We build carton-packing machines and buy about 1,500 pneumatic axes of one size a year on a yearly contract. We need a rodless pneumatic cylinder with its own ball rail guide and one table for our tooling.

1. Stroke 900 mm. Force of a 16 mm bore: 127 N at 6.3 bar before friction. Our filtered air is at 4 to 8 bar.
2. It carries 10 kg lying level and stops it at either end from 0.5 m/s without outside help. The bare table runs at up to 2 m/s. Braking is set with a screwdriver, and no setting screw may come out under pressure.
3. For heavier duty we add M12 x 1 shock absorbers, one at each end.
4. Space: 1,200 mm long, 100 mm wide, 70 mm high. Mass at most 6.5 kg, since one person fits it.
5. Both hoses connect at the same end, to M7 fittings. No cable may run to the table. Our drop-in T-slot cylinder switches must read its position.
6. Tooling sits on 9 mm centring rings on a 20 mm grid, on 6 mm T-slot nuts in rows 20 mm apart, or on two rows of M4 screws, 20 mm pitch, 100 mm between rows.
7. Our frames hold it from below by 5 mm T-slot nuts in two rows 40 mm apart, or at each end by two M5 screws 19 mm apart.
8. Paper dust is everywhere. Whatever wipes it off must be replaceable with the cylinder still bolted down.
9. Price: at most €420 delivered, with tooling spread over four years.
10. We expect a pneumatics maker with CNC machining, laser cutting, presses, welding, assembly and leak testing, and with suppliers of castings, forgings, profiles, mouldings, springs, plating and bearings.

---

**What the brief fixes**

The moving parts weigh about 0.75 kg, so the full load arrives with ½ × 10.75 × 0.5² = 1.3 J. The bare table at 2 m/s brings 1.5 J. I size each end for 1.5 J. At 4 bar the piston gives 81 N; seals and bands take an estimated 20 N, which leaves 61 N to move 10.75 kg.

**1. Getting the force out of a closed tube**

A rod cylinder needs more than 1,800 mm when extended, against 1,200 mm allowed. A magnetic coupling through a closed tube is simple to seal. But if it slips at a hard stop, the table parts from the piston and the machine loses its position. I choose a slit tube closed by steel bands, with a solid yoke through the slit. The price is a sealing line over 1 m long.

**2. Rail beside the bore, not above it**

Stacked, the barrel (34.5 mm), the runner block (24 mm) and the table over it (20.5 mm) make 79 mm, over the 70 mm limit. Side by side, the height is 60 mm and the width 87 mm with the side plug. The thrust then acts 34.5 mm from the rail. At 8 bar that is 162 × 34.5 = 5.6 N·m, or 87 N sideways on each of two blocks 64 mm apart. The 440 N of a badly set needle (section 5) makes it 237 N. Size 15 blocks carry kilonewtons.

**3. One extrusion for cylinder and beam**

A separate tube on a beam means two long parts to machine and align, which the price won't bear. One 6063-T6 extrusion holds the bore, rail seat, return air passage, switch slot and mounting slots. Four hollows, about 280 mm² together, save 0.78 kg; filled in, the cylinder would miss the mass limit.

The caps and end covers shut the mounting slots' ends, which alone would leave them to drop-in nuts. So each slot has one opening milled near the front end, 10.4 mm wide against 10 mm inside. It lets in plain nuts up to 20 mm long.

**4. Closing the slit**

- The inner band is hard 301 stainless, 7 x 0.3 mm. It makes a flat roof 7.3 mm above the axis. A 16.2 mm bore with that flat has 202 mm², close to the area of a round 16.
- The slit is 3.5 mm wide, 4.3 mm across its rounded corners. A badly set needle can raise the pressure to 30 bar (section 5). Taken as simply supported, a 0.2 mm band would then see 3 × 4.3² × 6 / (8 × 0.2²) = 1,040 MPa, near the limit of hard strip, and a torn band could hurt someone. At 0.3 mm it sees 3 × 4.3² × 6 / (8 × 0.3²) = 460 MPa, and 123 MPa at 8 bar. The price is a narrower seat: 0.6 mm of roof on each side of the slit, against 0.9 mm.
- Magnet strips lift the inner band, and air presses it tight. Between the piston seals, where there is no pressure, it dips 5 mm under the yoke.
- An outer band, 13 mm wide, keeps dust out. It rises 4.5 mm over the yoke, and felts lay it down again.

**5. Stopping 10 kg in 20 mm**

Rubber stops alone would throw the load back. Instead, a brass tube on each cap enters a lip seal in the piston and shuts the main exhaust. The trapped air acts on 202 − 28 = 174 mm² and leaves past a needle.

Taking up 1.5 J in 20 mm needs 75 N besides the 127 N of driving air, so the mean pressure is 202 / 174 = 1.16 MPa, or 11.6 bar. At 8 bar the air drives with 162 N, which makes it 237 / 174 = 1.36 MPa, or 13.6 bar. At three-quarters of a turn the needle leaves 0.23 mm². A pressed ring keeps it from being screwed out. A polyurethane bumper takes the last contact.

I allow for 30 bar from a badly set needle. The yoke then takes most at 4 bar, where the driving air offsets least: 3 × 174 − 81 = 441 N, say 440 N.

**6. Yoke: stiff along the stroke, free across it**

The load acts 31 mm above the two pins, which stand 30 mm apart. Each pin takes 440 × 31 / 30 = 455 N vertically and 220 N along the stroke, together 505 N. Over two shear faces of 7.1 mm² that is 36 MPa.

The yoke's cheeks have 0.05 mm play at each end of the table's pocket. Sideways they float 0.4 mm each way before they touch the wiper caps. A yoke bolted to the table would make rail and bore fight over every error of parallelism.

**7. Both hoses at one end**

A hose along the outside would take width and catch cartons. The rear cap's left port feeds the rear chamber. Its end port feeds a 5 mm passage in the barrel that leads to the front cap. At 2 m/s the air in the 4 mm galleries moves at 202 × 2,000 / 12.6 = 32,000 mm/s, or 32 m/s. The front cap's own three ports are plugged; a user may feed the front chamber there instead.

**8. Length**

The piston is 118 mm long. With a 5.5 mm spigot and a 4 mm bumper at each end, it sets the dead length at 137 mm. The wiper caps span 136 mm, so they add nothing. Barrel 1,037 mm, two caps of 25 mm: 1,087 mm overall.

**Making, at 1,500 a year**

- **Extruded, sawn, machined, anodised:** barrel, caps and table in 6063; yoke in 6061. Die-cast caps would still need every seat, thread and gallery machined, so they don't earn their dies.
- **Turned:** piston in 6061, then milled; cushion tubes, needles and retainers in brass.
- **Strip:** both bands, cut and punched; the inner band's edges are ground so that the piston seals meet no step.
- **Moulded in small tools:** polyurethane seals and bumpers; acetal guide rings, band shoe, saddle and wiper caps. The bumpers and wiper caps have draft; the other pieces are drawn without it, and the acetal ones need it before their tools are cut.
- **Laser cut:** stainless band locks, aluminium band clamps.
- **Die cut:** felts, ABS end covers.
- **Bought:** size 15 rail and two short slim blocks with scrapers and grease nipples, magnets, O-rings, plugs, pins, balls and screws.

There are no cables. A magnet under the table's right leg works the switches in the barrel's side slot.

**Assembly**

1. Glue the magnet strips into the barrel; screw the rail down against its shoulder.
2. Slide on the runner blocks.
3. Fit rings and seals to the piston. Lay the inner band and shoe on it, add the yoke and press in the pins.
4. Slide this group into the bore; hook the saddle on the yoke.
5. Lay the band locks on the tails and fit the end covers.
6. Fit each cap with ball, bumper, tube, O-rings, needle and retainer, and the front one also with its three plugs. Offer each up 0.4 mm low, so that its O-ring passes under the band, then screw it on.
7. Draw the inner band taut and tighten the set screws. Lay on and clamp the outer band.
8. Fit magnet, wiper caps and felts to the table. Lower it over the yoke and fix it with four M4 screws from above.
9. Leak-test, run, and set the needles.

For new felts, the tooling comes off, and those four screws then release the table in the machine. For new scraper plates on the runner blocks, the rail comes out too: undo its 17 screws from above, lift it with the blocks on it, and slide the plates off its ends. Piston seals are bench work: they need a cap off, and a cap must drop 0.4 mm below the barrel's underside to come off.

**Check against the brief**

1. Stroke and force: met, 900 mm and 127 N at 6.3 bar. Tightness from 4 to 8 bar: to be tested.
2. Stopping 10 kg from 0.5 m/s, and 2 m/s bare: to be tested. Braking set with a screwdriver: met, by a 1 mm slot in each needle, open from above. Needles held in by a pressed ring: its grip is to be tested.
3. Shock absorbers: met, one M12 x 1 thread in each cap's ear. Each absorber needs a stop pin in the M5 hole in the table's end, which the user adds.
4. Size: met, 1,087 x 87 x 60 mm. The hose fitting in the left port may stand out 100 − 83 = 17 mm. Mass: 5.85 kg estimated from similar cylinders, about 6.2 kg by adding up the drawn parts; to be weighed.
5. No cable: met. Both hoses at one end: met, at the rear cap's left and end ports. Switching points: to be tested.
6. Tooling pattern: met, with twelve 9 mm ring seats on a 20 mm grid, three 6 mm T-slots 20 mm apart, and two rows of four M4 threads, 20 mm pitch, 100 mm between rows.
7. Mounting: met, at each end by two M5 threads 19 mm apart, and from below by two 5 mm T-slots 40 mm apart. The lower slots take drop-in nuts anywhere but at their openings, which let plain nuts in and have no lips to hold a nut.
8. Dust: to be tested. Felts changed in place: met, with the tooling off. The runner blocks' scraper plates changed in place: met, with the table off and the rail lifted out. The blocks, 34 mm wide, rise between barrel walls 70.5 − 33 = 37.5 mm apart, and the 1,034 mm rail between caps 1,037 mm apart.
9. Price: not costed. Pieces, assembly, testing and freight, with the tooling spread over 4 × 1,500 = 6,000 cylinders, must be summed against €420 before release. The single barrel extrusion, standard rail and small moulds serve it.
10. Maker: met. Machining, laser cutting, pressing, assembly and leak testing are its own work; profiles, mouldings, spring strip, anodising and the rail come from its suppliers.

Weak spots, all still open:

- The inner band bends 3.4 times as stiffly as one of 0.2 mm, and the shoe's 80 mm radius puts 190,000 × 0.3 / (2 × 80) = 356 MPa into it at every pass, so friction, the magnets' lift and the band's fatigue life must be tested.
- The front chamber fills through a metre of passage, so the two directions may need different valve settings; the buyer must say whether his valves allow that.
- The gaps between table and ears close to 68.5 − 61 = 7.5 mm at the stroke's ends and can crush a finger; the machine must guard them, which the buyer has yet to confirm.

design.py (build123d, millimetres) builds the pieces and their assembly, and ends with product, the parts list, where each made piece names the folder of its shop programs. Its other words: bodies: what moves as one, the first standing still; joins: how the copies of a body hold; joints: a tree, each at 0 in the pose drawn; holds_by: the pair that keeps a setting, or hand, or load; stops: copies that meet at the end of a range; order: each copy with the way it comes from, and how far; show: about six seconds of the product at work; stands: false if it is held, hung or bolted down; mounted: what a wall, door or bench holds; bends: pressed aside as the other moves; carries: the load of its use; yearly: how many are made in a year; spec: the ratings, loads, sizes and flows of such a product; drives: what moves each axis; tools: tool points with their payload. Part 1 of 2:

FILE: design.py
"""Rodless pneumatic band cylinder with a ball rail guide: bore 16, stroke 900."""

import math
from collections import namedtuple

from build123d import *


# ---- The axis
STROKE = 900
DEAD_LENGTH = 137
BARREL_L = STROKE + DEAD_LENGTH
TO_REAR_END = 11  # travel left toward the rear cap
CARRIAGE_Y = BARREL_L - DEAD_LENGTH / 2 - TO_REAR_END
BORE_X, BORE_Z = 16.5, 16.5
BORE_D = 16.2  # with the inner band's flat, the area of a round 16
RATED_BAR, PEAK_BAR = 6.3, 8

# ---- Threads and drills
PITCH = {3: 0.5, 3.5: 0.6, 4: 0.7, 5: 0.8, 7: 1, 12: 1}
CLEAR = {3: 3.4, 3.5: 3.9, 4: 4.5}
DRILL_POINT = 118
LEAD_IN = 0.3  # chamfer at the mouth of a seat

# ---- Bands
# The inner band is hard stainless strip. Magnets hold it up against the bore's flat roof, and its ground edges run out on the bore's round wall
SLIT_W, SLIT_R = 3.5, 0.4
INNER_W, INNER_T, INNER_TAIL, INNER_BEVEL = 7, 0.3, 11.3, 23
BORE_FLAT = 7.3  # underside of the seated inner band, above the bore's axis
BORE_ROOF = BORE_FLAT + INNER_T
FLAT_DROP = BORE_D / 2 - BORE_FLAT
PULL_HOLE_D = 2  # a pin through the clamp screw's hole draws the inner band taut by it
OUTER_W, OUTER_T, OUTER_TAIL = 13, 0.2, 11
OUTER_Z, OUTER_SEAT_W = 34, 14
OUTER_SLOT_W, OUTER_SLOT_RUN = 3.2, 1  # lets the band be drawn flat before it is clamped
Wave = namedtuple("Wave", "lift start end radius")  # how a band parts round the yoke, from the carriage's middle
INNER_WAVE, OUTER_WAVE = Wave(-5, 13, 38, 80), Wave(4.5, 25, 52, 70)
STRIP_W, STRIP_H, STRIP_X, GLUE_GAP = 2.5, 1.5, 4.75, 0.05  # magnet strips
INNER_STRIP_Z = BORE_Z + BORE_ROOF + 3  # the inner band's pair lies in the slit's flanks, like poles facing, and lifts about four times its weight

# ---- Barrel
BARREL_W, BARREL_H = 82, 34.5
SHOULDER_X, SHOULDER_Z = 7, 28
FLANK_TOP_X, FLANK_FOOT_X = 29, 33
DECK_Z, RAIL_SEAT_Z = 18, 15.5
STEP_FROM, STEP_TO = 61.5, 64
WALL_X, WALL_KNEE_Z, WALL_TOP_X, WALL_H = 70.5, 26, 75, 30
GROOVE_DEPTH, GROOVE_FROM, GROOVE_TO, GROOVE_FLARE = 3.3, 2.3, 7.5, 1.5  # for mounting clamps
SENSOR_MOUTH, SENSOR_LIP, SENSOR_W, SENSOR_DEPTH = 5.2, 2.3, 6.5, 6.8  # standard T-slot for drop-in cylinder switches, 5 wide
SENSOR_Z = 21.5
FOOT_SLOT_X, FOOT_SLOT = (27.5, 67.5), (5.3, 1.8, 10, 6.3)  # 5 mm T-slots; the caps and end covers shut their ends
FOOT_OPENING_Y, FOOT_OPENING_L, FOOT_OPENING_W, FOOT_OPENING_DEPTH = 40, 30.4, 10.4, 3  # milled through each foot slot's lips, lets plain nuts in
PASSAGE_X, PASSAGE_Z, PASSAGE_D = 38.5, 6.5, 5  # air to the front chamber
HOLLOWS = [
    [(5.3, 2), (12.6, 2), (12.6, 7), (9.5, 9.4), (5.3, 9.4)],
    [(23.8, 8.3), (32.8, 8.3), (36, 11.8), (43, 11.8), (40, 15.8), (31, 15.8), (30, 19.5), (26.8, 19.5), (26.8, 13)],
    [(44, 2), (57.5, 2), (57.5, 7.5), (44, 7.5)],
    [(64.5, 8.3), (72, 8.3), (72, 15.8), (66, 15.8), (64.5, 14)],
]
EDGE_R, HOLLOW_R = 0.5, 1
BORE_LEAD = 0.9  # twice what the piston seals' lips stand proud
CAP_SCREWS = [(BORE_X - 9, BORE_Z + 7), (BORE_X + 9, BORE_Z + 7), (BORE_X, BORE_Z - 11.5)]
CAP_SCREW_THREAD = 12
COVER_SCREWS, COVER_THREAD = [(61, 9), (75.5, 9)], 3.5
COVER_THREAD_DEPTH = 8

# ---- Ball rail guide, size 15, with two short slim-line runner blocks
RAIL_X, RAIL_W, RAIL_H, RAIL_L = 51, 15, 15, BARREL_L - 3
RAIL_PITCH, RAIL_HOLES, RAIL_CBORE_D, RAIL_CBORE_DEPTH = 60, 17, 7.5, 5.3
RAIL_SIDE = [(7.5, 0), (7.5, 5.5), (5.3, 7.7), (5.3, 10), (7.5, 12.2), (7.5, 14.2), (6.7, 15)]
RAIL_SCREW_Y = [BARREL_L / 2 + (k - (RAIL_HOLES - 1) / 2) * RAIL_PITCH for k in range(RAIL_HOLES)]
BLOCK_W, BLOCK_H, BLOCK_UNDER, BLOCK_Y = 34, 24, 5, 32
BLOCK_PLAY = 0.03
BLOCK_BODY_L, BLOCK_L, BLOCK_THREAD = 25.7, 44.7, 6
BLOCK_PITCH = 26
END_SEAL_L, END_SEAL_INSET, END_SEAL_CORNER = 2.5, 0.4, 4
END_LIP_W, END_LIP_SETBACK = 1.2, 1  # the wiper lip lies back from the plate's face, all round the rail
SEAL_SCREW_Z, NIPPLE_Z = 18.5, 21
SEAL_HOLES = [(-BLOCK_PITCH / 2, SEAL_SCREW_Z), (0, NIPPLE_Z), (BLOCK_PITCH / 2, SEAL_SCREW_Z)]
SEAL_THREAD, NIPPLE_THREAD = 7, 6

# ---- End caps: y = 0 is the face on the barrel
CAP_W, CAP_L = 50, 25
EAR_X, EAR_Z, EAR_R, EAR_FOOT_Z, EAR_FILLET, EAR_TANGENT = 37.5, 44.5, 8, 27, 2.5, 26
SHOCK_THREAD = 12  # M12 x 1 shock absorber
CAP_CBORE_D, CAP_CBORE_DEPTH = 8, 4.5
MOUNT_PITCH, MOUNT_THREAD_DEPTH = 19, 7.5
SPIGOT_L, SPIGOT_PLAY, SPIGOT_LEAD = 5.5, 0.1, 0.4
CORD, CORD_GROOVE_DEPTH, CORD_GROOVE_W, CORD_GROOVE_Y = 1.5, 1.2, 2, 1.8
PASSAGE_RING_D, PASSAGE_SEAT_D = 6, 9
TAIL_POCKET_W, TAIL_POCKET_H, TAIL_POCKET_DEPTH = 11.4, 4, 12
PORT_THREAD, PORT_DEPTH, PLUG_THREAD_L = 7, 7, 5.5  # M7 x 1 air ports
PORT_Y, LEFT_PORT_Z = -8, 13.5
END_PORT_X, END_PORT_Z, END_SPOT_D, END_SPOT_DEPTH = 41, 20, 13.5, 3
SIDE_SPOT_D, SIDE_SPOT_DEPTH = 11, 2.5
SIDE_PLUG_D, SIDE_PLUG_H, END_PLUG_D, END_PLUG_H, PLUG_KEY, PLUG_KEY_DEPTH = 10, 4, 12, 2.5, 3, 3.5
GALLERY_D, CENTRE_D, BALL_D, BALL_PRESS, BALL_Z = 4, 5, 4, 0.05, 2.2
SPIGOT_FACE = Vector(BORE_X, SPIGOT_L, BORE_Z)
BYPASS_D, BYPASS_OFFSET, BYPASS_DEPTH = 2, Vector(-2.5, 0, 4.2), 19.8
CLAMP_W, CLAMP_L, CLAMP_T, CLAMP_Y, CLAMP_R = 16, 11, 2.5, -6.5, 1
CLAMP_SINK_D = 6.72  # ISO 10642 M3
CLAMP_PLAY, CLAMP_SEAT_R = 0.25, 1.5
LOCK_W, LOCK_L, LOCK_T, LOCK_R = 8.5, 4, 2.5, 1  # clamps the inner band's tail at the back of its pocket
TAIL_FREE = TAIL_POCKET_DEPTH - LOCK_L  # the band runs free from lock to barrel, and finds the bore's roof wherever the cap sits in its play
SET_SCREW_X, SET_SCREW_Y, SET_SCREW_L = BORE_X + 2, LOCK_L / 2 - TAIL_POCKET_DEPTH, 6  # beside the needle; presses the lock with about 800 N
CAP_DROP = 0.4  # a cap is offered up this low, so that its O-ring passes under the band's end
COVER_T, COVER_INSET = 2, 0.3

# ---- Cushions
TUBE_D, TUBE_BORE, TUBE_SEAT, TUBE_OUT, TUBE_PRESS, TUBE_TAPER, TUBE_TIP_D = 6, 4, 7, 27, 0.06, 2, 5
COLLAR_D, COLLAR_FROM, COLLAR_TO = 8, 1.2, 2.2  # on the tube, holds the bumper down
BUMPER_D, BUMPER_T, BUMPER_WEB, BUMPER_BORE, BUMPER_DRAFT = 13.6, 4, 1.4, 8.4, 2
BUMPER_HOLE, BUMPER_NOTCH_W, BUMPER_NOTCH_FROM, PEG_D, PEG_L = 5.8, 3.4, 3.8, 1.8, 2.5
NEEDLE_X, NEEDLE_Y, NEEDLE_SPOT_D = 14.5, -16, 8.5
NEEDLE_THREAD, NEEDLE_PITCH, NEEDLE_TURNS = 5, 0.5, 3
NEEDLE_SET = 0.75
NEEDLE_BORE_D, NEEDLE_BORE_Z, NEEDLE_THREAD_Z, SEAT_Z, SEAT_D = 6, 27.5, 21, 20, 2
NEEDLE_TOP_D, NEEDLE_SLOT_W, NEEDLE_SLOT_DEPTH = 4.5, 1, 1.2
NEEDLE_TIP_D, NEEDLE_STEM_D, NEEDLE_RELIEF_D, NEEDLE_NECK_D, NEEDLE_HEAD_D, NEEDLE_CORD = 1.6, 3, 4.3, 4.5, 5.9, 1
NEEDLE_TAPER, NEEDLE_CONE = 2, 3  # from its tip: the slim taper meters, the cone behind it shuts
NEEDLE_THREAD_FROM, NEEDLE_THREAD_TO, NEEDLE_HEAD_FROM, NEEDLE_L = 3.8, 8.8, 9.8, 15.6
NEEDLE_GROOVE_FROM, NEEDLE_GROOVE_W = 10.6, 1.4
NEEDLE_Z = SEAT_Z - NEEDLE_TAPER + NEEDLE_SET * NEEDLE_PITCH
RETAINER_SEAT, RETAINER_T, RETAINER_BORE, RETAINER_PRESS, RETAINER_LEAD = 2.3, 1.8, 4.8, 0.07, 0.3  # keeps the needle from being screwed out
RETAINER_Z = BARREL_H - RETAINER_SEAT
NEEDLE_HEAD_TO = RETAINER_Z - NEEDLE_Z - (NEEDLE_TURNS - NEEDLE_SET) * NEEDLE_PITCH

# ---- Piston and yoke, about the bore's axis at the carriage's middle
PISTON_D, PISTON_LEAD = 15, 0.8
PISTON_L = DEAD_LENGTH - 2 * (SPIGOT_L + BUMPER_T)
PISTON_FLAT = PISTON_D / 2 - FLAT_DROP
RAMP_SETBACK = 3.5  # keeps the piston's back clear of the inner band
TOE_L, TOE_H = 8, 0.9  # each ramp starts with a shallow toe, which follows the band's curve and keeps metal over the pin
SEAL_ROOT_D, SEAL_GROOVE_Y, SEAL_GROOVE_W = 11, 49.8, 3.6
SEAL_L, SEAL_HEEL, SEAL_LIP, SEAL_SQUEEZE, SEAL_GRIP = 3.2, 1.4, 0.75, 0.45, 0.25
RING_D, RING_ROOT_D, RING_Y, RING_W, RING_GAP, RING_PLAY = 16, 13.4, 45.4, 6, 1.2, 0.1
HOLLOW_D, HOLLOW_DEPTH = 7, 25
MOUTH_D, MOUTH_L, GLAND_D, GLAND_L = 8.5, 1.2, 11, 2.6  # the cushion seal floats in the gland
YOKE_L, YOKE_PLAY, WAIST_W = 40, 0.05, 8
FORK_R, FORK_GAP, FORK_ROOF, FORK_FOOT, NECK_W, NECK_R = 7.5, 8.3, 4.9, -5.5, 2.4, 1
HEAD_W, HEAD_UNDER, CHANNEL_W = 20, 19, 14.2
PIN_D, PIN_L, PIN_Y, PIN_Z, PIN_PRESS, PIN_PLAY = 3, 12, 15, -2.2, 0.02, 0.1  # tight in the middle of the piston's waist, free in the yoke
SADDLE_T, SADDLE_HOOK, SADDLE_PLAY = 1.2, 1.5, 0.2
SADDLE_W = CHANNEL_W - 2 * SADDLE_PLAY
CHANNEL_FLOOR = OUTER_Z + OUTER_WAVE.lift - SADDLE_T - BORE_Z
SHOE_W, SHOE_H, SHOE_NOSE_R = FORK_GAP - 2 * EDGE_R, FORK_ROOF - BORE_ROOF - INNER_WAVE.lift, 0.8

# ---- Table
TABLE_X, TABLE_W, TABLE_L, TABLE_TOP = 1, 82, 122, 60
TABLE_UNDER, TABLE_FOOT, RIB_X, TUNNEL_FROM, TUNNEL_TO = 44, 33, 29.8, 33.5, 69.5
TUNNEL_TOP = RAIL_SEAT_Z + BLOCK_H
GRID = 20
T_SLOT_X, T_SLOT = [BORE_X + k * GRID for k in range(3)], (6.2, 3.7, 12, 9.5)  # 6 mm T-slots: mouth, lip, width, depth
T_SLOT_FLOOR = TABLE_TOP - T_SLOT[3]
CENTRING_D, CENTRING_DEPTH = 9, 2.1  # 9 H7 centring rings
CENTRING_SEATS = [(BORE_X + i * GRID, j * GRID) for i in range(4) for j in (-1, 0, 1)]
END_ROW_Y, SIDE_HOLE_X, SIDE_HOLE_Y, TABLE_THREAD_DEPTH = 50, (6, 76), 38, 8
TABLE_HOLES = [(SIDE_HOLE_X[0] + i * GRID, s * END_ROW_Y) for s in (-1, 1) for i in range(4)] + [(x, s * SIDE_HOLE_Y) for s in (1, -1) for x in SIDE_HOLE_X]
BLOCK_SCREWS = [(RAIL_X + i * BLOCK_PITCH / 2, s * BLOCK_Y) for i in (-1, 1) for s in (-1, 1)]
SPARE_SEATS = [(RAIL_X + i * BLOCK_PITCH / 2, s * BLOCK_PITCH / 2) for i in (-1, 1) for s in (-1, 1)]  # a normal block's 26 x 26 pattern; they stay empty
BLOCK_SEATS = sorted(BLOCK_SCREWS + SPARE_SEATS)
BLOCK_CBORE_D = 7.5
BLOCK_SCREW_Z = 44.5
STOP_Z, STOP_SINK_D = 45.5, 7
POCKET_W, POCKET_DEPTH, POCKET_R, YOKE_FLOAT = 23.8, 3.6, 1.7, 1  # takes the yoke's cheeks
HEAD_TOP = TABLE_UNDER + POCKET_DEPTH - YOKE_FLOAT - BORE_Z
MAGNET_X, MAGNET_L, MAGNET_W = 77, 10, 5  # over the sensor slot
MAGNET_SEAT_L, MAGNET_SEAT_W = MAGNET_L + 2 * (POCKET_R + GLUE_GAP), MAGNET_W + 2 * GLUE_GAP

# ---- Wiper caps
WIPER_W, WIPER_NOSE, WIPER_Z, WIPER_R, WIPER_BROW = 24.4, 68, 35.1, 1.5, 1.2
WIPER_H = TABLE_UNDER - WIPER_Z
WIPER_WALL, WIPER_DRAFT, WIPER_SEAM, WIPER_ROOF_FROM = 1.6, 1, 0.1, 21.2
WIPER_SCREW_Y, WIPER_CBORE_D = 54.5, 6
WIPER_SCREW_Z, WIPER_BOSS_D, WIPER_PILOT_D, WIPER_PILOT_DEPTH, WIPER_BOSS_Z = 47, 5.6, 2.3, 7.2, 0.8
FELT_W, FELT_T, FELT_SQUEEZE, SHOE_T = 13, 3, 1, 1
FELT_Y = WIPER_NOSE - WIPER_WALL - FELT_T / 2
FELT_H = TABLE_UNDER - WIPER_WALL - OUTER_Z - OUTER_T + FELT_SQUEEZE

X, Y, Z = Vector(1, 0, 0), Vector(0, 1, 0), Vector(0, 0, 1)
STANDING = (Align.CENTER, Align.CENTER, Align.MIN)
HANGING = (Align.CENTER, Align.CENTER, Align.MAX)

# Like holes: their mouths, direction, drill and depth at full diameter; then a flat floor, a thread, a countersink.
Holes = namedtuple("Holes", "mouths along d depth flat thread thread_depth sink", defaults=(False, 0, 0, 0))


def tapped(mouths, along, thread, thread_depth, depth=None, pitch=None, sink=0):
    pitch = pitch or PITCH[thread]
    return Holes(mouths, along, thread - pitch, depth or thread_depth + 2 * pitch, False, thread, thread_depth, sink)


def drill(groups):
    """Cuts groups of holes into the part that is being built."""
    for h in groups.values():
        r = h.d / 2
        mouth = h.thread / 2 or r
        point = 0 if h.flat else r / math.tan(math.radians(DRILL_POINT / 2))
        side = [(h.sink / 2, 0), (mouth, h.sink / 2 - mouth)] if h.sink else [(mouth, 0)]
        side += [(mouth, h.thread_depth), (r, h.thread_depth)] if h.thread else []
        section = outline([(0, 0), *side, (r, h.depth), (0, h.depth + point)], Plane.XZ)
        for at in h.mouths:
            revolve(Plane(at, z_dir=h.along) * section, Axis(at, h.along), mode=Mode.SUBTRACT)


def outline(corners, plane=Plane.XY, radius=0):
    """A closed sketch through corners (u, v) or (u, v, corner radius)."""
    if sum(a[0] * b[1] - b[0] * a[1] for a, b in zip(corners, corners[1:] + corners[:1])) < 0:
        corners = corners[::-1]
    with BuildSketch(plane) as sketch:
        Polygon(*[c[:2] for c in corners], align=None)
        for u, v, *own in corners:
            if r := own[0] if own else radius:
                fillet(sketch.vertices().sort_by_distance((u, v, 0))[0], r)
    return sketch.sketch


def both_sides(side):
    """The corners of a symmetric outline, from those of its right side."""
    return side + [(-u, *rest) for u, *rest in reversed(side)]


def t_slot(mouth, lip, width, depth, corner=HOLLOW_R, edge=EDGE_R):
    """A T-slot that opens on v = 0 and runs in along +v."""
    return outline(both_sides([(mouth / 2, -1, 0), (mouth / 2, lip), (width / 2, lip), (width / 2, depth, corner)]), radius=edge)


def bore_section(inset, plane=Plane.XY, flat=BORE_FLAT):
    """The bore as the inner band closes it, a circle with a flat on top, made smaller by inset."""
    with BuildSketch(plane) as sketch:
        Circle(BORE_D / 2 - inset)
        with Locations((0, flat - inset)):
            Rectangle(BORE_D, BORE_D, align=(Align.CENTER, Align.MIN), mode=Mode.SUBTRACT)
    return sketch.sketch


# ---------------------------------------------------------------- Frame


def barrel_section():
    shoulder = RAIL_X - RAIL_W / 2
    groove = [(0, GROOVE_FROM), (GROOVE_DEPTH, GROOVE_FROM), (GROOVE_DEPTH, GROOVE_TO), (0, GROOVE_TO + GROOVE_FLARE)]
    skin = outline([
        (0, 0, 1), (BARREL_W, 0, 1), *[(BARREL_W - u, v) for u, v in groove], (BARREL_W, WALL_H, 1), (WALL_TOP_X, WALL_H),
        (WALL_X, WALL_KNEE_Z), (WALL_X, DECK_Z), (STEP_TO, DECK_Z), (STEP_FROM, RAIL_SEAT_Z), (shoulder, RAIL_SEAT_Z, 0),
        (shoulder, DECK_Z - 1), (shoulder - 1, DECK_Z), (FLANK_FOOT_X, DECK_Z), (FLANK_TOP_X, BARREL_H, 3),
        (SHOULDER_X, BARREL_H, 2), (0, SHOULDER_Z, 4), *groove[::-1]], radius=EDGE_R)
    bore = bore_section(0, flat=BORE_ROOF)
    seat, mouth = OUTER_Z - BORE_Z, SLIT_W / 2 + 2 * SLIT_R
    slit = outline(both_sides([
        (mouth, 0), (mouth, BORE_ROOF), (SLIT_W / 2, BORE_ROOF, SLIT_R),
        (SLIT_W / 2, seat, EDGE_R), (OUTER_SEAT_W / 2, seat), (OUTER_SEAT_W / 2, seat + 1)]))
    hollows = [outline(corners, radius=HOLLOW_R) for corners in HOLLOWS]
    sensor_slot = t_slot(SENSOR_MOUTH, SENSOR_LIP, SENSOR_W, SENSOR_DEPTH, corner=1.5, edge=0.2)
    foot_slot = t_slot(*FOOT_SLOT)
    with BuildSketch() as sketch:
        add(skin)
        add(hollows, mode=Mode.SUBTRACT)
        with Locations((BORE_X, BORE_Z)):
            add(bore, mode=Mode.SUBTRACT)
            add(slit, mode=Mode.SUBTRACT)
        with Locations((BORE_X, INNER_STRIP_Z)):
            Rectangle(SLIT_W + 2 * STRIP_H, STRIP_W + 2 * GLUE_GAP, mode=Mode.SUBTRACT)
        with Locations((BORE_X - STRIP_X, OUTER_Z), (BORE_X + STRIP_X, OUTER_Z)):
            Rectangle(STRIP_W + 2 * GLUE_GAP, STRIP_H, align=(Align.CENTER, Align.MAX), mode=Mode.SUBTRACT)
        with Locations(Location((BARREL_W, SENSOR_Z), 90)):
            add(sensor_slot, mode=Mode.SUBTRACT)
        with Locations([(x, 0) for x in FOOT_SLOT_X]):
            add(foot_slot, mode=Mode.SUBTRACT)
        with Locations((PASSAGE_X, PASSAGE_Z)):
            Circle(PASSAGE_D / 2, mode=Mode.SUBTRACT)
        with Locations(CAP_SCREWS):
            Circle((4 - PITCH[4]) / 2, mode=Mode.SUBTRACT)
    return Plane.XZ * sketch.sketch


BARREL_ENDS = {"front": (0, Y), "rear": (BARREL_L, -Y)}
BARREL_HOLES = {
    "rail screws": tapped([(RAIL_X, y, RAIL_SEAT_Z) for y in RAIL_SCREW_Y], -Z, 4, 9.5),
    **{f"{end} cap screws": tapped([(x, y, z) for x, z in CAP_SCREWS], way, 4, CAP_SCREW_THREAD) for end, (y, way) in BARREL_ENDS.items()},
    **{f"{end} cover screws": tapped([(x, y, z) for x, z in COVER_SCREWS], way, COVER_THREAD, COVER_THREAD_DEPTH) for end, (y, way) in BARREL_ENDS.items()},
    **{f"{end} lead-in": Holes([(BORE_X, y, BORE_Z)], way, 2 * BORE_ROOF, 2 * BORE_LEAD, sink=BORE_D + 2 * BORE_LEAD) for end, (y, way) in BARREL_ENDS.items()},
}


def make_barrel():
    with BuildPart() as barrel:
        extrude(barrel_section(), BARREL_L, dir=Y)
        with BuildSketch(), Locations([(x, FOOT_OPENING_Y) for x in FOOT_SLOT_X]):
            SlotOverall(FOOT_OPENING_L, FOOT_OPENING_W, rotation=90)
        extrude(amount=FOOT_OPENING_DEPTH, both=True, mode=Mode.SUBTRACT)
        drill(BARREL_HOLES)
    return barrel.part


def cap_section():
    ear_left = EAR_X - EAR_R
    ear_right = Vector(EAR_X, EAR_Z) + Vector(EAR_R, 0).rotate(Axis.Z, EAR_TANGENT)
    with BuildSketch(Plane.XZ) as sketch:
        with BuildLine():
            Polyline((ear_left, EAR_Z), (ear_left, BARREL_H), (SHOULDER_X, BARREL_H), (0, SHOULDER_Z), (0, 0), (CAP_W, 0), (CAP_W, EAR_FOOT_Z))
            crown = ThreePointArc((ear_left, EAR_Z), (EAR_X, EAR_Z + EAR_R), ear_right)
            TangentArc(ear_right, (CAP_W, EAR_FOOT_Z), tangent=crown % 1)
        make_face()
        for u, v, r in [(ear_left, BARREL_H, EAR_FILLET), (SHOULDER_X, BARREL_H, 2), (0, SHOULDER_Z, 4), (0, 0, 1), (CAP_W, 0, 1)]:
            fillet(sketch.vertices().sort_by_distance((u, v, 0))[0], r)
    return sketch.sketch


NEEDLE_MOUTH = [(NEEDLE_X, NEEDLE_Y, BARREL_H)]
END_PORT_MOUTH = [(END_PORT_X, END_SPOT_DEPTH - CAP_L, END_PORT_Z)]
END_PORT_REACH = CAP_L + PORT_Y + 2.5  # from the outer face into the riser
LEFT_PORT_MOUTH = [(0, PORT_Y, LEFT_PORT_Z)]
CAP_HOLES = {
    "screw holes": Holes([(x, -CAP_L, z) for x, z in CAP_SCREWS], Y, CLEAR[4], CAP_L + 0.5),
    "screw counterbores": Holes([(x, -CAP_L, z) for x, z in CAP_SCREWS], Y, CAP_CBORE_D, CAP_CBORE_DEPTH, flat=True),
    "mounting holes": tapped([(BORE_X + s * MOUNT_PITCH / 2, -CAP_L, BORE_Z) for s in (-1, 1)], Y, 5, MOUNT_THREAD_DEPTH),
    "shock absorber hole": tapped([(EAR_X, -CAP_L, EAR_Z)], Y, SHOCK_THREAD, CAP_L + 2, CAP_L + 3.5, sink=SHOCK_THREAD + 2 * LEAD_IN),
    "left port": tapped(LEFT_PORT_MOUTH, X, PORT_THREAD, PORT_DEPTH),
    "centre gallery": Holes([SPIGOT_FACE], -Y, CENTRE_D, SPIGOT_L - NEEDLE_Y + 1.5),
    "tube seat": Holes([SPIGOT_FACE], -Y, TUBE_D, TUBE_SEAT, flat=True, sink=TUBE_D + 2 * LEAD_IN),
    "bypass": Holes([SPIGOT_FACE + BYPASS_OFFSET], -Y, BYPASS_D, BYPASS_DEPTH),
    "peg hole": Holes([SPIGOT_FACE - BYPASS_OFFSET], -Y, BYPASS_D, PEG_L + 0.5),
    "O-ring seat": Holes([(PASSAGE_X, 0, PASSAGE_Z)], -Y, PASSAGE_SEAT_D, CORD_GROOVE_DEPTH, flat=True),
    "needle spotface": Holes(NEEDLE_MOUTH, -Z, NEEDLE_SPOT_D, RETAINER_SEAT, flat=True),
    "needle thread": Holes(NEEDLE_MOUTH, -Z, NEEDLE_THREAD - NEEDLE_PITCH, BARREL_H - SEAT_Z, True, NEEDLE_THREAD, BARREL_H - NEEDLE_THREAD_Z),
    "needle bore": Holes([(NEEDLE_X, NEEDLE_Y, RETAINER_Z)], -Z, NEEDLE_BORE_D, RETAINER_Z - NEEDLE_BORE_Z, flat=True, sink=NEEDLE_BORE_D + 2 * LEAD_IN),
    "needle seat": Holes([(NEEDLE_X, NEEDLE_Y, SEAT_Z)], -Z, SEAT_D, SEAT_Z - BORE_Z),
    "band screws": tapped([(SET_SCREW_X, SET_SCREW_Y, OUTER_Z), (BORE_X, CLAMP_Y, OUTER_Z)], -Z, 3, 8.3),
}
PASSAGE_HOLES = {  # from the barrel's passage up to the end port
    "passage": Holes([(PASSAGE_X, 0, PASSAGE_Z)], -Y, GALLERY_D, 1 - PORT_Y),
    "riser": Holes([(PASSAGE_X, PORT_Y, 0)], Z, BALL_D - BALL_PRESS, END_PORT_Z, sink=BALL_D + 2 * LEAD_IN),  # shut by a pressed ball
}
FRONT_CAP_HOLES = {  # all three ports and the barrel's passage lead to the front chamber
    **CAP_HOLES,
    "end port spotface": Holes([(END_PORT_X, -CAP_L, END_PORT_Z)], Y, END_SPOT_D, END_SPOT_DEPTH, flat=True),
    "end port": tapped(END_PORT_MOUTH, Y, PORT_THREAD, PORT_DEPTH, END_PORT_REACH - END_SPOT_DEPTH),
    "right port spotface": Holes([(CAP_W, PORT_Y, PASSAGE_Z)], -X, SIDE_SPOT_D, SIDE_SPOT_DEPTH, flat=True),
    "right port": tapped([(CAP_W - SIDE_SPOT_DEPTH, PORT_Y, PASSAGE_Z)], -X, PORT_THREAD, PORT_DEPTH),
    "cross gallery": Holes(LEFT_PORT_MOUTH, X, GALLERY_D, PASSAGE_X),
    **PASSAGE_HOLES,
}
REAR_CAP_HOLES = {  # each supply port has a free face: the left one feeds the rear chamber, the end one the barrel's passage
    **CAP_HOLES,
    "end port": tapped([(END_PORT_X, -CAP_L, END_PORT_Z)], Y, PORT_THREAD, PORT_DEPTH, END_PORT_REACH),
    "cross gallery": Holes(LEFT_PORT_MOUTH, X, GALLERY_D, BORE_X + CENTRE_D / 2),
    **PASSAGE_HOLES,
}
TAIL_POCKET_Z = BORE_Z + BORE_FLAT + TAIL_POCKET_H / 2
CLAMP_SEAT_W, CLAMP_SEAT_L = CLAMP_W + 2 * CLAMP_PLAY, CLAMP_L / 2 - CLAMP_Y + CLAMP_PLAY


def end_cap(holes):
    on_bore = Plane((BORE_X, 0, BORE_Z), x_dir=-X, z_dir=Y)
    with BuildPart() as cap:
        extrude(cap_section(), CAP_L, dir=-Y)
        extrude(bore_section(SPIGOT_PLAY, on_bore), SPIGOT_L)
        chamfer(cap.edges().group_by(Axis.Y)[-1], SPIGOT_LEAD)
        groove = on_bore.offset(CORD_GROOVE_Y)
        extrude(bore_section(0, groove) - bore_section(CORD_GROOVE_DEPTH, groove), CORD_GROOVE_W, dir=Y, mode=Mode.SUBTRACT)
        for relief, depth in ((0, TAIL_POCKET_DEPTH), (SPIGOT_PLAY, TAIL_FREE)):  # pocket for the inner band's tail, relieved up to the lock's land
            with BuildSketch(Plane.XZ), Locations((BORE_X, TAIL_POCKET_Z - relief)):
                SlotOverall(TAIL_POCKET_W, TAIL_POCKET_H)
            extrude(amount=depth, mode=Mode.SUBTRACT)
        with BuildSketch(Plane.XY.offset(OUTER_Z)):  # seat of the band clamp
            with Locations((BORE_X, 0)):
                RectangleRounded(CLAMP_SEAT_W, 2 * CLAMP_SEAT_L, CLAMP_SEAT_R)
        extrude(amount=BARREL_H - OUTER_Z, mode=Mode.SUBTRACT)
        drill(holes)
    return cap.part


def make_front_cap():
    return end_cap(FRONT_CAP_HOLES)


def make_rear_cap():
    unmirrored = end_cap(REAR_CAP_HOLES)
    with BuildPart() as cap:
        mirror(unmirrored, about=Plane.XZ)
    return cap.part


COVER_CORNERS = [
    (CAP_W + COVER_INSET, COVER_INSET, 0.5), (BARREL_W - GROOVE_DEPTH, COVER_INSET, 2.5), (BARREL_W - GROOVE_DEPTH, GROOVE_TO, 1),
    (BARREL_W - 1, GROOVE_TO + GROOVE_FLARE, 1), (BARREL_W - 1, DECK_Z - 1, 1.5), (WALL_TOP_X, DECK_Z, 2), (STEP_TO, DECK_Z, 1),
    (STEP_FROM, RAIL_SEAT_Z, 1), (CAP_W + COVER_INSET, RAIL_SEAT_Z, 0.5)]


def make_end_cover():
    with BuildPart() as cover:
        extrude(outline(COVER_CORNERS), COVER_T, dir=Z)
        with Locations(COVER_SCREWS):
            Hole(CLEAR[COVER_THREAD] / 2)
    return cover.part


def make_band_clamp():
    with BuildPart() as clamp:
        with BuildSketch():
            RectangleRounded(CLAMP_W, CLAMP_L, CLAMP_R)
        extrude(amount=CLAMP_T)
        with Locations((0, 0, CLAMP_T)):
            CounterSinkHole(CLEAR[3] / 2, CLAMP_SINK_D / 2, counter_sink_angle=90)
    return clamp.part


def make_band_lock():
    """Clamps the inner band's tail on the land in the cap's pocket, whose back and sides locate it."""
    with BuildPart() as lock:
        with BuildSketch():
            RectangleRounded(LOCK_W, LOCK_L, LOCK_R)
        extrude(amount=LOCK_T)
    return lock.part


def band_line(tail, wave):
    """A band's middle line (y, z). It is straight when free; the carriage bends the wave into it and takes it along."""
    bends = [(-wave.end, 0), (-wave.start, wave.lift), (wave.start, wave.lift), (wave.end, 0)]
    return [(-tail, 0), *[(CARRIAGE_Y + y, z) for y, z in bends], (BARREL_L + tail, 0)]


def make_inner_band():
    with BuildPart() as band:
        with BuildLine(Plane.YZ):
            FilletPolyline(*band_line(INNER_TAIL, INNER_WAVE), radius=INNER_WAVE.radius)
        with BuildSketch(Plane.XZ.offset(INNER_TAIL)):
            Trapezoid(INNER_W, INNER_T, INNER_BEVEL)
        sweep()
        with Locations((0, CLAMP_Y), (0, BARREL_L - CLAMP_Y)):
            Hole(PULL_HOLE_D / 2)
    return band.part


def make_outer_band():
    with BuildPart() as band:
        with BuildLine(Plane.YZ):
            FilletPolyline(*band_line(OUTER_TAIL, OUTER_WAVE), radius=OUTER_WAVE.radius)
        with BuildSketch(Plane.XZ.offset(OUTER_TAIL)):
            Rectangle(OUTER_W, OUTER_T)
        sweep()
        with BuildSketch(), Locations((0, CLAMP_Y), (0, BARREL_L - CLAMP_Y)):
            SlotCenterToCenter(OUTER_SLOT_RUN, OUTER_SLOT_W, rotation=90)
        extrude(amount=OUTER_T, both=True, mode=Mode.SUBTRACT)
    return band.part


TUBE_LEAD = 1
TUBE_SIDE = [  # (radius, z) from the pressed end to the tip; z = 0 is the spigot's face
    (TUBE_D / 2 - TUBE_LEAD / 4, -TUBE_SEAT), ((TUBE_D + TUBE_PRESS) / 2, TUBE_LEAD - TUBE_SEAT),
    ((TUBE_D + TUBE_PRESS) / 2, COLLAR_FROM), (COLLAR_D / 2, COLLAR_FROM), (COLLAR_D / 2, COLLAR_TO), ((TUBE_D + TUBE_PRESS) / 2, COLLAR_TO),
    ((TUBE_D + TUBE_PRESS) / 2, TUBE_OUT - TUBE_TAPER), (TUBE_TIP_D / 2, TUBE_OUT)]


def make_cushion_tube():
    with BuildPart() as tube:
        revolve(outline([(TUBE_BORE / 2, -TUBE_SEAT), *TUBE_SIDE, (TUBE_BORE / 2, TUBE_OUT)], Plane.XZ), Axis.Z)
    return tube.part


def make_bumper():
    """Polyurethane, 90 Shore A: full thrust squeezes it 0.3, and it takes about 0.7 J. A peg keeps its notch over the bypass."""
    lean = math.tan(math.radians(BUMPER_DRAFT))
    with BuildPart() as bumper:
        revolve(outline([
            (BUMPER_HOLE / 2, 0), (BUMPER_D / 2, 0), (BUMPER_D / 2 - lean * BUMPER_T, BUMPER_T), (BUMPER_BORE / 2 + lean * BUMPER_T, BUMPER_T),
            (BUMPER_BORE / 2 + lean * BUMPER_WEB, BUMPER_WEB, 0.2), (BUMPER_HOLE / 2, BUMPER_WEB)], Plane.XZ), Axis.Z)
        with BuildSketch(), Locations((BUMPER_NOTCH_FROM + BUMPER_D / 2, 0)):
            SlotOverall(BUMPER_D, BUMPER_NOTCH_W)
        extrude(amount=BUMPER_T, taper=-BUMPER_DRAFT, mode=Mode.SUBTRACT)
        with Locations((-BYPASS_OFFSET.length, 0)):
            Cylinder(PEG_D / 2, PEG_L, align=HANGING)
        chamfer(bumper.edges().sort_by(Axis.Z)[0], LEAD_IN)
    return bumper.part


NEEDLE_LEAD = 0.3
NEEDLE_SIDE = [  # (radius, z) from the tip to the head
    (NEEDLE_TIP_D / 2, 0), (SEAT_D / 2, NEEDLE_TAPER), (NEEDLE_STEM_D / 2, NEEDLE_CONE), (NEEDLE_STEM_D / 2, NEEDLE_THREAD_FROM),
    (NEEDLE_THREAD / 2 - NEEDLE_LEAD, NEEDLE_THREAD_FROM), (NEEDLE_THREAD / 2, NEEDLE_THREAD_FROM + NEEDLE_LEAD),
    (NEEDLE_THREAD / 2, NEEDLE_HEAD_FROM), (NEEDLE_HEAD_D / 2 - NEEDLE_LEAD, NEEDLE_HEAD_FROM),
    (NEEDLE_HEAD_D / 2, NEEDLE_HEAD_FROM + NEEDLE_LEAD), (NEEDLE_HEAD_D / 2, NEEDLE_HEAD_TO), (NEEDLE_TOP_D / 2, NEEDLE_HEAD_TO), (NEEDLE_TOP_D / 2, NEEDLE_L)]
NEEDLE_GROOVES = [(NEEDLE_RELIEF_D, NEEDLE_THREAD_TO, NEEDLE_HEAD_FROM - NEEDLE_THREAD_TO), (NEEDLE_NECK_D, NEEDLE_GROOVE_FROM, NEEDLE_GROOVE_W)]  # thread relief, O-ring


def make_cushion_needle():
    with BuildPart() as needle:
        revolve(outline([(0, 0), *NEEDLE_SIDE, (0, NEEDLE_L)], Plane.XZ), Axis.Z)
        with BuildSketch(Plane.XZ):
            for root, z, width in NEEDLE_GROOVES:
                with Locations((root / 2, z)):
                    Rectangle(NEEDLE_HEAD_D, width, align=Align.MIN)
        revolve(axis=Axis.Z, mode=Mode.SUBTRACT)
        with Locations((0, 0, NEEDLE_L)):
            Box(2 * NEEDLE_HEAD_D, NEEDLE_SLOT_W, NEEDLE_SLOT_DEPTH, align=HANGING, mode=Mode.SUBTRACT)
    return needle.part


RETAINER_D = NEEDLE_SPOT_D + RETAINER_PRESS


def make_needle_retainer():
    with BuildPart() as ring:
        Cylinder(RETAINER_D / 2, RETAINER_T, align=STANDING)
        chamfer(ring.edges().sort_by(Axis.Z)[0], RETAINER_LEAD)
        Hole(RETAINER_BORE / 2)
    return ring.part


# ---------------------------------------------------------------- Carriage

PISTON_GROOVES = [(SEAL_ROOT_D, SEAL_GROOVE_Y, SEAL_GROOVE_W), (RING_ROOT_D, RING_Y - RING_W / 2 - RING_PLAY, RING_W + 2 * RING_PLAY)]
RAMP_FOOT, WAIST_TOP = INNER_WAVE.start + RAMP_SETBACK, PISTON_FLAT + INNER_WAVE.lift
PISTON_BACK = [(RAMP_FOOT - TOE_L, WAIST_TOP), (RAMP_FOOT, WAIST_TOP + TOE_H), (INNER_WAVE.end + RAMP_SETBACK, PISTON_FLAT), (PISTON_L / 2, PISTON_FLAT)]  # (y, z)
WAIST_L = YOKE_L + 4 * YOKE_PLAY


def make_piston():
    end = PISTON_L / 2
    with BuildPart() as piston:
        Cylinder(PISTON_D / 2, PISTON_L, rotation=(90, 0, 0))
        chamfer(piston.edges().filter_by(GeomType.CIRCLE), PISTON_LEAD)
        with BuildSketch():
            for root, y, width in PISTON_GROOVES:
                with Locations((root / 2, y)):
                    Rectangle(PISTON_D, width, align=Align.MIN)
            with Locations((0, end - MOUTH_L - GLAND_L)):  # gland of the cushion seal
                Rectangle(GLAND_D / 2, GLAND_L, align=Align.MIN)
            mirror(about=Plane.XZ)
        revolve(axis=Axis.Y, mode=Mode.SUBTRACT)
        for root, y, width in PISTON_GROOVES:  # a flat on each root clocks its seal or ring
            with Locations((0, 0, root / 2 - FLAT_DROP)), GridLocations(0, 2 * y + width, 1, 2):
                Box(PISTON_D, width, PISTON_D, align=STANDING, mode=Mode.SUBTRACT)
        for s in (-1, 1):
            drill({"mouth": Holes([(0, s * end, 0)], -s * Y, MOUTH_D, MOUTH_L, flat=True, sink=MOUTH_D + 2 * LEAD_IN),
                   "hollow": Holes([(0, s * end, 0)], -s * Y, HOLLOW_D, HOLLOW_DEPTH)})
        extrude(outline(both_sides(PISTON_BACK + [(end, PISTON_D)]), Plane.YZ), PISTON_D, both=True, mode=Mode.SUBTRACT)
        with GridLocations(WAIST_W + PISTON_D, 0, 2, 1):
            Box(PISTON_D, WAIST_L, 2 * PISTON_D, mode=Mode.SUBTRACT)
        with Locations(Plane.YZ), Locations((-PIN_Y, PIN_Z), (PIN_Y, PIN_Z)):
            Hole((PIN_D - PIN_PRESS) / 2)
    return piston.part


def make_piston_seal():
    """A U-cup with a flat outside and inside; its lips point along +z, toward the pressure."""
    lips, heel = Plane.XY.offset(SEAL_L), Plane.XY.offset(SEAL_HEEL)
    root = (BORE_D - SEAL_ROOT_D) / 2
    with BuildPart() as seal:
        loft([bore_section(0.1), bore_section(-SEAL_SQUEEZE, lips)])
        loft([bore_section(SEAL_LIP, heel), bore_section(SEAL_LIP - SEAL_SQUEEZE, lips)], mode=Mode.SUBTRACT)
        loft([bore_section(root - SEAL_LIP, heel), bore_section(root - SEAL_LIP + SEAL_GRIP, lips)])
        loft([bore_section(root), bore_section(root + SEAL_GRIP, lips)], mode=Mode.SUBTRACT)
    return seal.part


CUSHION_D, CUSHION_WEB, CUSHION_FLOAT = 10, 1.4, 0.5
CUSHION_SQUEEZE, CUSHION_LIP, CUSHION_CREST, CUSHION_LIP_L = 0.25, 0.7, 2.2, 2.8
LUGS, LUG_W, LUG_PLAY = 4, 1.5, 0.1


def make_cushion_seal():
    """A floating check valve. Trapped air presses its back on the gland's wall; supply air lifts it onto its lugs and passes round it through 10 mm2."""
    tube = TUBE_D / 2
    with BuildPart() as seal:
        revolve(outline([
            (tube + CUSHION_SQUEEZE, 0), (CUSHION_D / 2, 0), (CUSHION_D / 2, CUSHION_WEB), (tube + CUSHION_LIP, CUSHION_WEB),
            (tube + CUSHION_LIP - CUSHION_SQUEEZE, CUSHION_LIP_L), (tube, CUSHION_LIP_L), (tube - CUSHION_SQUEEZE, CUSHION_CREST)], Plane.XZ), Axis.Z)
        with PolarLocations(tube + CUSHION_SQUEEZE, LUGS):
            Box(GLAND_D / 2 - tube, LUG_W, GLAND_L - CUSHION_FLOAT, align=(Align.MIN, Align.CENTER, Align.MIN))
        Cylinder(GLAND_D / 2 - LUG_PLAY, CUSHION_LIP_L, align=STANDING, mode=Mode.INTERSECT)
    return seal.part


def make_guide_ring():
    """Split underneath. Its outer flat lays the inner band on its seat; its inner flat keeps it from turning."""
    section = bore_section((BORE_D - RING_D) / 2)
    with BuildPart() as ring:
        extrude(section, RING_W / 2, both=True)
        rims = ring.edges().group_by(Axis.Z)
        chamfer(rims[0] + rims[-1], LEAD_IN)
        extrude(bore_section((BORE_D - RING_ROOT_D) / 2), RING_W / 2, both=True, mode=Mode.SUBTRACT)
        Box(RING_GAP, RING_D, RING_W, align=(Align.CENTER, Align.MAX, Align.CENTER), mode=Mode.SUBTRACT)
    return ring.part


def yoke_section():
    head = outline(both_sides([
        (NECK_W / 2, 0, 0), (NECK_W / 2, HEAD_UNDER), (HEAD_W / 2, HEAD_UNDER), (HEAD_W / 2, HEAD_TOP),
        (CHANNEL_W / 2, HEAD_TOP), (CHANNEL_W / 2, CHANNEL_FLOOR, 0)]), radius=EDGE_R)
    gap = outline(both_sides([(HEAD_W, -HEAD_W), (HEAD_W, FORK_FOOT), (FORK_GAP / 2, FORK_FOOT, EDGE_R), (FORK_GAP / 2, FORK_ROOF, EDGE_R)]))
    fork = bore_section(BORE_D / 2 - FORK_R, flat=BORE_ROOF)
    with BuildSketch(Plane.XZ) as sketch:
        add(fork)
        add(head)
        add(gap, mode=Mode.SUBTRACT)
        fillet(sketch.vertices().sort_by_distance((0, FORK_R, 0))[:2], NECK_R)
    return sketch.sketch


def make_yoke():
    with BuildPart() as yoke:
        extrude(yoke_section(), YOKE_L / 2, both=True)
        with Locations(Plane.YZ), Locations((-PIN_Y, PIN_Z), (PIN_Y, PIN_Z)):
            Hole((PIN_D + PIN_PLAY) / 2)
    return yoke.part


HOOK_FROM = YOKE_L / 2 + SADDLE_PLAY
HOOK_TO = HOOK_FROM + SADDLE_HOOK
HOOK = [(HOOK_FROM, 0), (HOOK_FROM, -SADDLE_HOOK), (HOOK_TO, -SADDLE_HOOK)]  # (y, z): round an end of the yoke


def make_band_saddle():
    """Lies in the yoke's channel under the outer band, hooked over both ends."""
    side = [*HOOK, (HOOK_TO, SADDLE_T / 2), (HOOK_FROM - 1, SADDLE_T, 5)]
    with BuildPart() as saddle:
        extrude(outline(both_sides(side), Plane.YZ), SADDLE_W / 2, both=True)
    return saddle.part


def make_band_shoe():
    """Lies under the fork's roof, hooked over both ends. Its curved sole leads the inner band down under the yoke."""
    slope = INNER_WAVE.lift / (INNER_WAVE.end - INNER_WAVE.start)
    side = [*HOOK, (HOOK_TO, SHOE_H + slope * (HOOK_TO - INNER_WAVE.start), SHOE_NOSE_R), (INNER_WAVE.start, SHOE_H, INNER_WAVE.radius)]
    with BuildPart() as shoe:
        extrude(outline(both_sides(side), Plane.YZ), SHOE_W / 2, both=True)
    return shoe.part


def table_section():
    right = TABLE_X + TABLE_W
    skin = outline([
        (TABLE_X, TABLE_UNDER), (RIB_X, TABLE_UNDER, 1.5), (RIB_X, TABLE_FOOT), (TUNNEL_FROM, TABLE_FOOT), (TUNNEL_FROM, TUNNEL_TOP),
        (TUNNEL_TO, TUNNEL_TOP), (TUNNEL_TO, TABLE_FOOT), (right, TABLE_FOOT), (right, TABLE_TOP), (TABLE_X, TABLE_TOP)], radius=EDGE_R)
    slot = t_slot(*T_SLOT, corner=2.5)
    with BuildSketch(Plane.XZ) as sketch:
        add(skin)
        with Locations([Location((x, TABLE_TOP), 180) for x in T_SLOT_X]):
            add(slot, mode=Mode.SUBTRACT)
    return sketch.sketch


WIPER_SCREWS = [(BORE_X, s * WIPER_SCREW_Y) for s in (-1, 1)]
TABLE_DRILLING = {
    "centring seats": Holes([(x, y, TABLE_TOP) for x, y in CENTRING_SEATS], -Z, CENTRING_D, CENTRING_DEPTH, flat=True),
    "load holes": tapped([(x, y, TABLE_TOP) for x, y in TABLE_HOLES], -Z, 4, TABLE_THREAD_DEPTH),
    "centred load holes": tapped([(x, y, TABLE_TOP - CENTRING_DEPTH) for x, y in CENTRING_SEATS[-3:]], -Z, 4, TABLE_THREAD_DEPTH),
    "block counterbores": Holes([(x, y, TABLE_TOP) for x, y in BLOCK_SEATS], -Z, BLOCK_CBORE_D, TABLE_TOP - BLOCK_SCREW_Z, flat=True),
    "block screw holes": Holes([(x, y, BLOCK_SCREW_Z) for x, y in BLOCK_SEATS], -Z, CLEAR[4], BLOCK_SCREW_Z - TUNNEL_TOP + 1),
    "wiper counterbores": Holes([(x, y, T_SLOT_FLOOR) for x, y in WIPER_SCREWS], -Z, WIPER_CBORE_D, T_SLOT_FLOOR - WIPER_SCREW_Z, flat=True),
    "wiper screw holes": Holes([(x, y, WIPER_SCREW_Z) for x, y in WIPER_SCREWS], -Z, CLEAR[3], WIPER_SCREW_Z - TABLE_UNDER + 1),
    **{f"{end} stop pin hole": tapped([(EAR_X, s * TABLE_L / 2, STOP_Z)], -s * Y, 5, TABLE_THREAD_DEPTH, sink=STOP_SINK_D) for end, s in (("front", -1), ("rear", 1))},
}
POCKET_L = YOKE_L + 2 * YOKE_PLAY


def make_table():
    with BuildPart() as table:
        extrude(table_section(), TABLE_L / 2, both=True)
        with BuildSketch(Plane.XY.offset(TABLE_UNDER + POCKET_DEPTH)):
            with Locations((BORE_X, 0)):
                RectangleRounded(POCKET_W, POCKET_L, POCKET_R)
        extrude(amount=-2 * POCKET_DEPTH, mode=Mode.SUBTRACT)
        for flare in (0, 2 * LEAD_IN):  # the pocket's lead-in
            with BuildSketch(Plane((BORE_X, 0, TABLE_UNDER + LEAD_IN - flare))):
                RectangleRounded(POCKET_W + 2 * flare, POCKET_L + 2 * flare, POCKET_R + flare)
        loft(mode=Mode.SUBTRACT)
        with BuildSketch(Plane((MAGNET_X, 0, TABLE_FOOT))):
            RectangleRounded(MAGNET_SEAT_W, MAGNET_SEAT_L, POCKET_R)
        extrude(amount=MAGNET_W, mode=Mode.SUBTRACT)
        drill(TABLE_DRILLING)
    return table.part


def wiper_room():
    """The inside of a wiper cap: the tunnel for the band's ramp, the window for the yoke, and the felt's pocket between two reliefs."""
    width, shoe = WIPER_W - 2 * WIPER_WALL, FELT_Y - FELT_T / 2 - SHOE_T
    relief = (width - FELT_W) / 2 - SHOE_T
    with BuildPart() as room:
        with BuildSketch():
            Rectangle(width, 2 * shoe)
            with Locations((0, FELT_Y)):
                Rectangle(FELT_W, FELT_T)
                with GridLocations(width - relief, 0, 2, 1):
                    Rectangle(relief, FELT_T)
        extrude(amount=WIPER_H - WIPER_WALL, taper=WIPER_DRAFT)
        fillet(room.edges().filter_by_position(Axis.Z, EDGE_R, WIPER_H), EDGE_R)
        with BuildSketch():
            Rectangle(width, 2 * WIPER_ROOF_FROM)
        window = extrude(amount=WIPER_H, taper=WIPER_DRAFT, mode=Mode.PRIVATE).solid()
        add(window.fillet(WIPER_R, window.edges().group_by(Axis.Z)[1]))
        split(bisect_by=Plane((0, WIPER_SEAM, 0), z_dir=Y))
    return room.part


def make_wiper_cap():
    """Its two arms shroud the yoke, whose cheeks back them against a knock."""
    room = wiper_room()
    with BuildPart() as cap:
        with BuildSketch():
            RectangleRounded(WIPER_W, 2 * WIPER_NOSE, WIPER_R)
        extrude(amount=WIPER_H, taper=WIPER_DRAFT)
        fillet(cap.edges().group_by(Axis.Z)[-1], WIPER_BROW)
        split(bisect_by=Plane((0, WIPER_SEAM, 0), z_dir=Y))
        add(room, mode=Mode.SUBTRACT)
        boss_h = WIPER_H - WIPER_WALL - WIPER_BOSS_Z
        with Locations((0, WIPER_SCREW_Y, WIPER_BOSS_Z)):
            Cone(WIPER_BOSS_D / 2, WIPER_BOSS_D / 2 + boss_h * math.tan(math.radians(WIPER_DRAFT)), boss_h, align=STANDING)
        fillet(cap.edges(Select.LAST).filter_by(GeomType.CIRCLE).sort_by(Axis.Z)[-1], EDGE_R)
        with Locations((0, WIPER_SCREW_Y, WIPER_H)):
            Hole(WIPER_PILOT_D / 2, WIPER_PILOT_DEPTH)
    return cap.part


def make_felt_wiper():
    with BuildPart() as felt:
        with BuildSketch():
            RectangleRounded(FELT_W, FELT_H, EDGE_R)
        extrude(amount=FELT_T)
    return felt.part


# ---------------------------------------------------------------- Bought parts


def make_rail():
    with BuildPart() as rail:
        extrude(outline(both_sides(RAIL_SIDE), Plane.XZ), RAIL_L / 2, both=True)
        ends = rail.edges().group_by(Axis.Y)
        chamfer(ends[0] + ends[-1], LEAD_IN)
        with Locations((0, 0, RAIL_H)), GridLocations(0, RAIL_PITCH, 1, RAIL_HOLES):
            CounterBoreHole(CLEAR[4] / 2, RAIL_CBORE_D / 2, RAIL_CBORE_DEPTH)
    return rail.part


def block_section(inset, corner, play=BLOCK_PLAY):
    half, top, under = BLOCK_W / 2 - inset, BLOCK_H - inset, BLOCK_UNDER + inset
    skin = outline(both_sides([(half - corner, under), (half, under + corner), (half, top)]), radius=1)
    rail = outline(both_sides(RAIL_SIDE))
    with BuildSketch(Plane.XZ) as sketch:
        add(skin)
        offset(rail, play, kind=Kind.INTERSECTION, mode=Mode.SUBTRACT)
    return sketch.sketch


def make_runner_block():
    with BuildPart() as block:
        extrude(block_section(0, 2), BLOCK_BODY_L / 2, both=True)
        extrude(block_section(END_SEAL_INSET, END_SEAL_CORNER), BLOCK_L / 2, both=True)  # ball returns
        with Locations((0, 0, BLOCK_H)), GridLocations(BLOCK_PITCH, 0, 2, 1):
            Hole(2, BLOCK_THREAD)
        with Locations(Plane.XZ.offset(-BLOCK_L / 2)), Locations(SEAL_HOLES):
            Hole(1.5, SEAL_THREAD)
    return block.part

def make_end_seal():
    with BuildPart() as seal:
        extrude(block_section(END_SEAL_INSET, END_SEAL_CORNER, END_LIP_W), END_LIP_SETBACK, dir=-Y)
        extrude(Pos(0, -END_LIP_SETBACK) * block_section(END_SEAL_INSET, END_SEAL_CORNER), END_SEAL_L - END_LIP_SETBACK, dir=-Y)
        with Locations(Plane.XZ), Locations(SEAL_HOLES):
            Hole(CLEAR[3] / 2)
    return seal.part


def make_grease_nipple():
    with BuildPart() as nipple:
        with BuildSketch():
            RegularPolygon(2.5, 6, major_radius=False)
        extrude(amount=2)
        with Locations((0, 0, 4)):
            Cylinder(1.5, 4 + NIPPLE_THREAD, align=HANGING)
            Sphere(1.8)
    return nipple.part


def hex_socket(top, key, depth):
    with BuildSketch(Plane.XY.offset(top)) as hexagon:
        RegularPolygon(key / 2, 6, major_radius=False)
    extrude(hexagon.sketch, -depth, mode=Mode.SUBTRACT)


def shank(d, length):
    """(radius, z) of a screw's tip."""
    return [(0, -length), (0.38 * d, -length), (d / 2, 0.12 * d - length)]


def make_socket_screw(d, length, head=None):
    head_d, head_h, key, key_depth = head or {3: (5.5, 3, 2.5, 1.7), 4: (7, 4, 3, 2.2)}[d]  # ISO 4762
    with BuildPart() as screw:
        revolve(outline([*shank(d, length), (d / 2, 0), (head_d / 2, 0), (head_d / 2, head_h, 0.4), (0, head_h)], Plane.XZ), Axis.Z)
        hex_socket(head_h, key, key_depth)
    return screw.part


def make_countersunk_screw(d=3, length=8, head_d=CLAMP_SINK_D, key=2):  # ISO 10642
    with BuildPart() as screw:
        revolve(outline([*shank(d, length), (d / 2, (d - head_d) / 2), (head_d / 2, 0), (0, 0)], Plane.XZ), Axis.Z)
        hex_socket(0, key, 1.3)
    return screw.part


def make_set_screw(d=3, length=SET_SCREW_L, key=1.5):  # ISO 4026
    with BuildPart() as screw:
        revolve(outline([*shank(d, length), (d / 2, 0), (0, 0)], Plane.XZ), Axis.Z)
        hex_socket(0, key, 2.3)
    return screw.part


def make_pan_screw(d, length, head_d, head_h, tapping=False):
    tip = [(0, -length), (0.1 * d, -length), (d / 2, 0.8 * d - length)] if tapping else shank(d, length)
    side = [*tip, (d / 2, 0), (head_d / 2, 0), (head_d / 2, head_h, head_h / 2), (0, head_h)]
    with BuildPart() as screw:
        revolve(outline(side, Plane.XZ), Axis.Z)
        for plane in (Plane.XZ, Plane.YZ):  # cross recess
            extrude(outline(both_sides([(d / 5, head_h / 4), (0.6 * d, head_h)]), plane), d / 8, both=True, mode=Mode.SUBTRACT)
    return screw.part


def make_o_ring(bore, cord):
    with BuildPart() as ring:
        Torus((bore + cord) / 2, cord / 2)
    return ring.part


def make_spigot_o_ring():
    """As it lies in the spigot's groove, flat under the inner band."""
    middle = bore_section(CORD_GROOVE_DEPTH - CORD / 2).face()
    path = middle.fillet_2d(2 * CORD, middle.vertices().group_by(Axis.Y)[-1]).outer_wire()
    with BuildPart() as ring:
        with BuildSketch(Plane(path @ 0, x_dir=Z, z_dir=path % 0)):
            Circle(CORD / 2)
        sweep(path=path)
    return ring.part


def make_yoke_pin():
    with BuildPart() as pin:
        Cylinder(PIN_D / 2, PIN_L, align=STANDING)
        chamfer(pin.edges().filter_by(GeomType.CIRCLE), LEAD_IN)
    return pin.part


def make_sensor_magnet():
    with BuildPart() as magnet:
        Box(MAGNET_W, MAGNET_L, MAGNET_W, align=STANDING)
        chamfer(magnet.edges(), LEAD_IN)
    return magnet.part


def make_ball():
    with BuildPart() as ball:
        Sphere(BALL_D / 2)
    return ball.part


def make_magnet_strip():
    with BuildPart() as strip:
        Box(STRIP_W, BARREL_L - 1, STRIP_H, align=HANGING)
    return strip.part


# ---------------------------------------------------------------- Assembly


def facing(at, way):
    """A place whose z points along way; where that is along the stroke, its y points up."""
    return Plane(at, x_dir=Z.cross(way) if abs(way.Z) < 1 else X, z_dir=way).location


def at_caps(x, y, z, way=Z):
    """A place on the front cap, and its mirror image on the rear cap."""
    return [facing((x, y, z), way), facing((x, BARREL_L - y, z), Vector(way.X, -way.Y, way.Z))]


def on_piston(y):
    return [facing((BORE_X, CARRIAGE_Y + s * y, BORE_Z), s * Y) for s in (-1, 1)]


def on_spigots():
    """A place on each spigot's face, with its x toward the bypass."""
    return [Plane((BORE_X, y + way.Y * SPIGOT_L, BORE_Z), x_dir=BYPASS_OFFSET, z_dir=way).location for y, way in BARREL_ENDS.values()]


def fore_and_aft(x, y, z):
    """Two places on the carriage, each with its y pointing away from the middle."""
    return [Location((x, CARRIAGE_Y + s * y, z), angle) for s, angle in ((-1, 180), (1, 0))]


def copies(name, count, first=1):
    return [f"{name}-{k}" for k in range(first, first + count)]


def made(folder, material, finish, **more):
    return {"folder": folder, "material": material, "finish": finish, **more}


def thread(male, d, start, end, pitch=None):
    return {"male": male, "d": d, "pitch": pitch or PITCH[d], "from": start, "to": end}


def put(names, way, travel):
    return {"put": names, "from": list(way), "travel": travel}
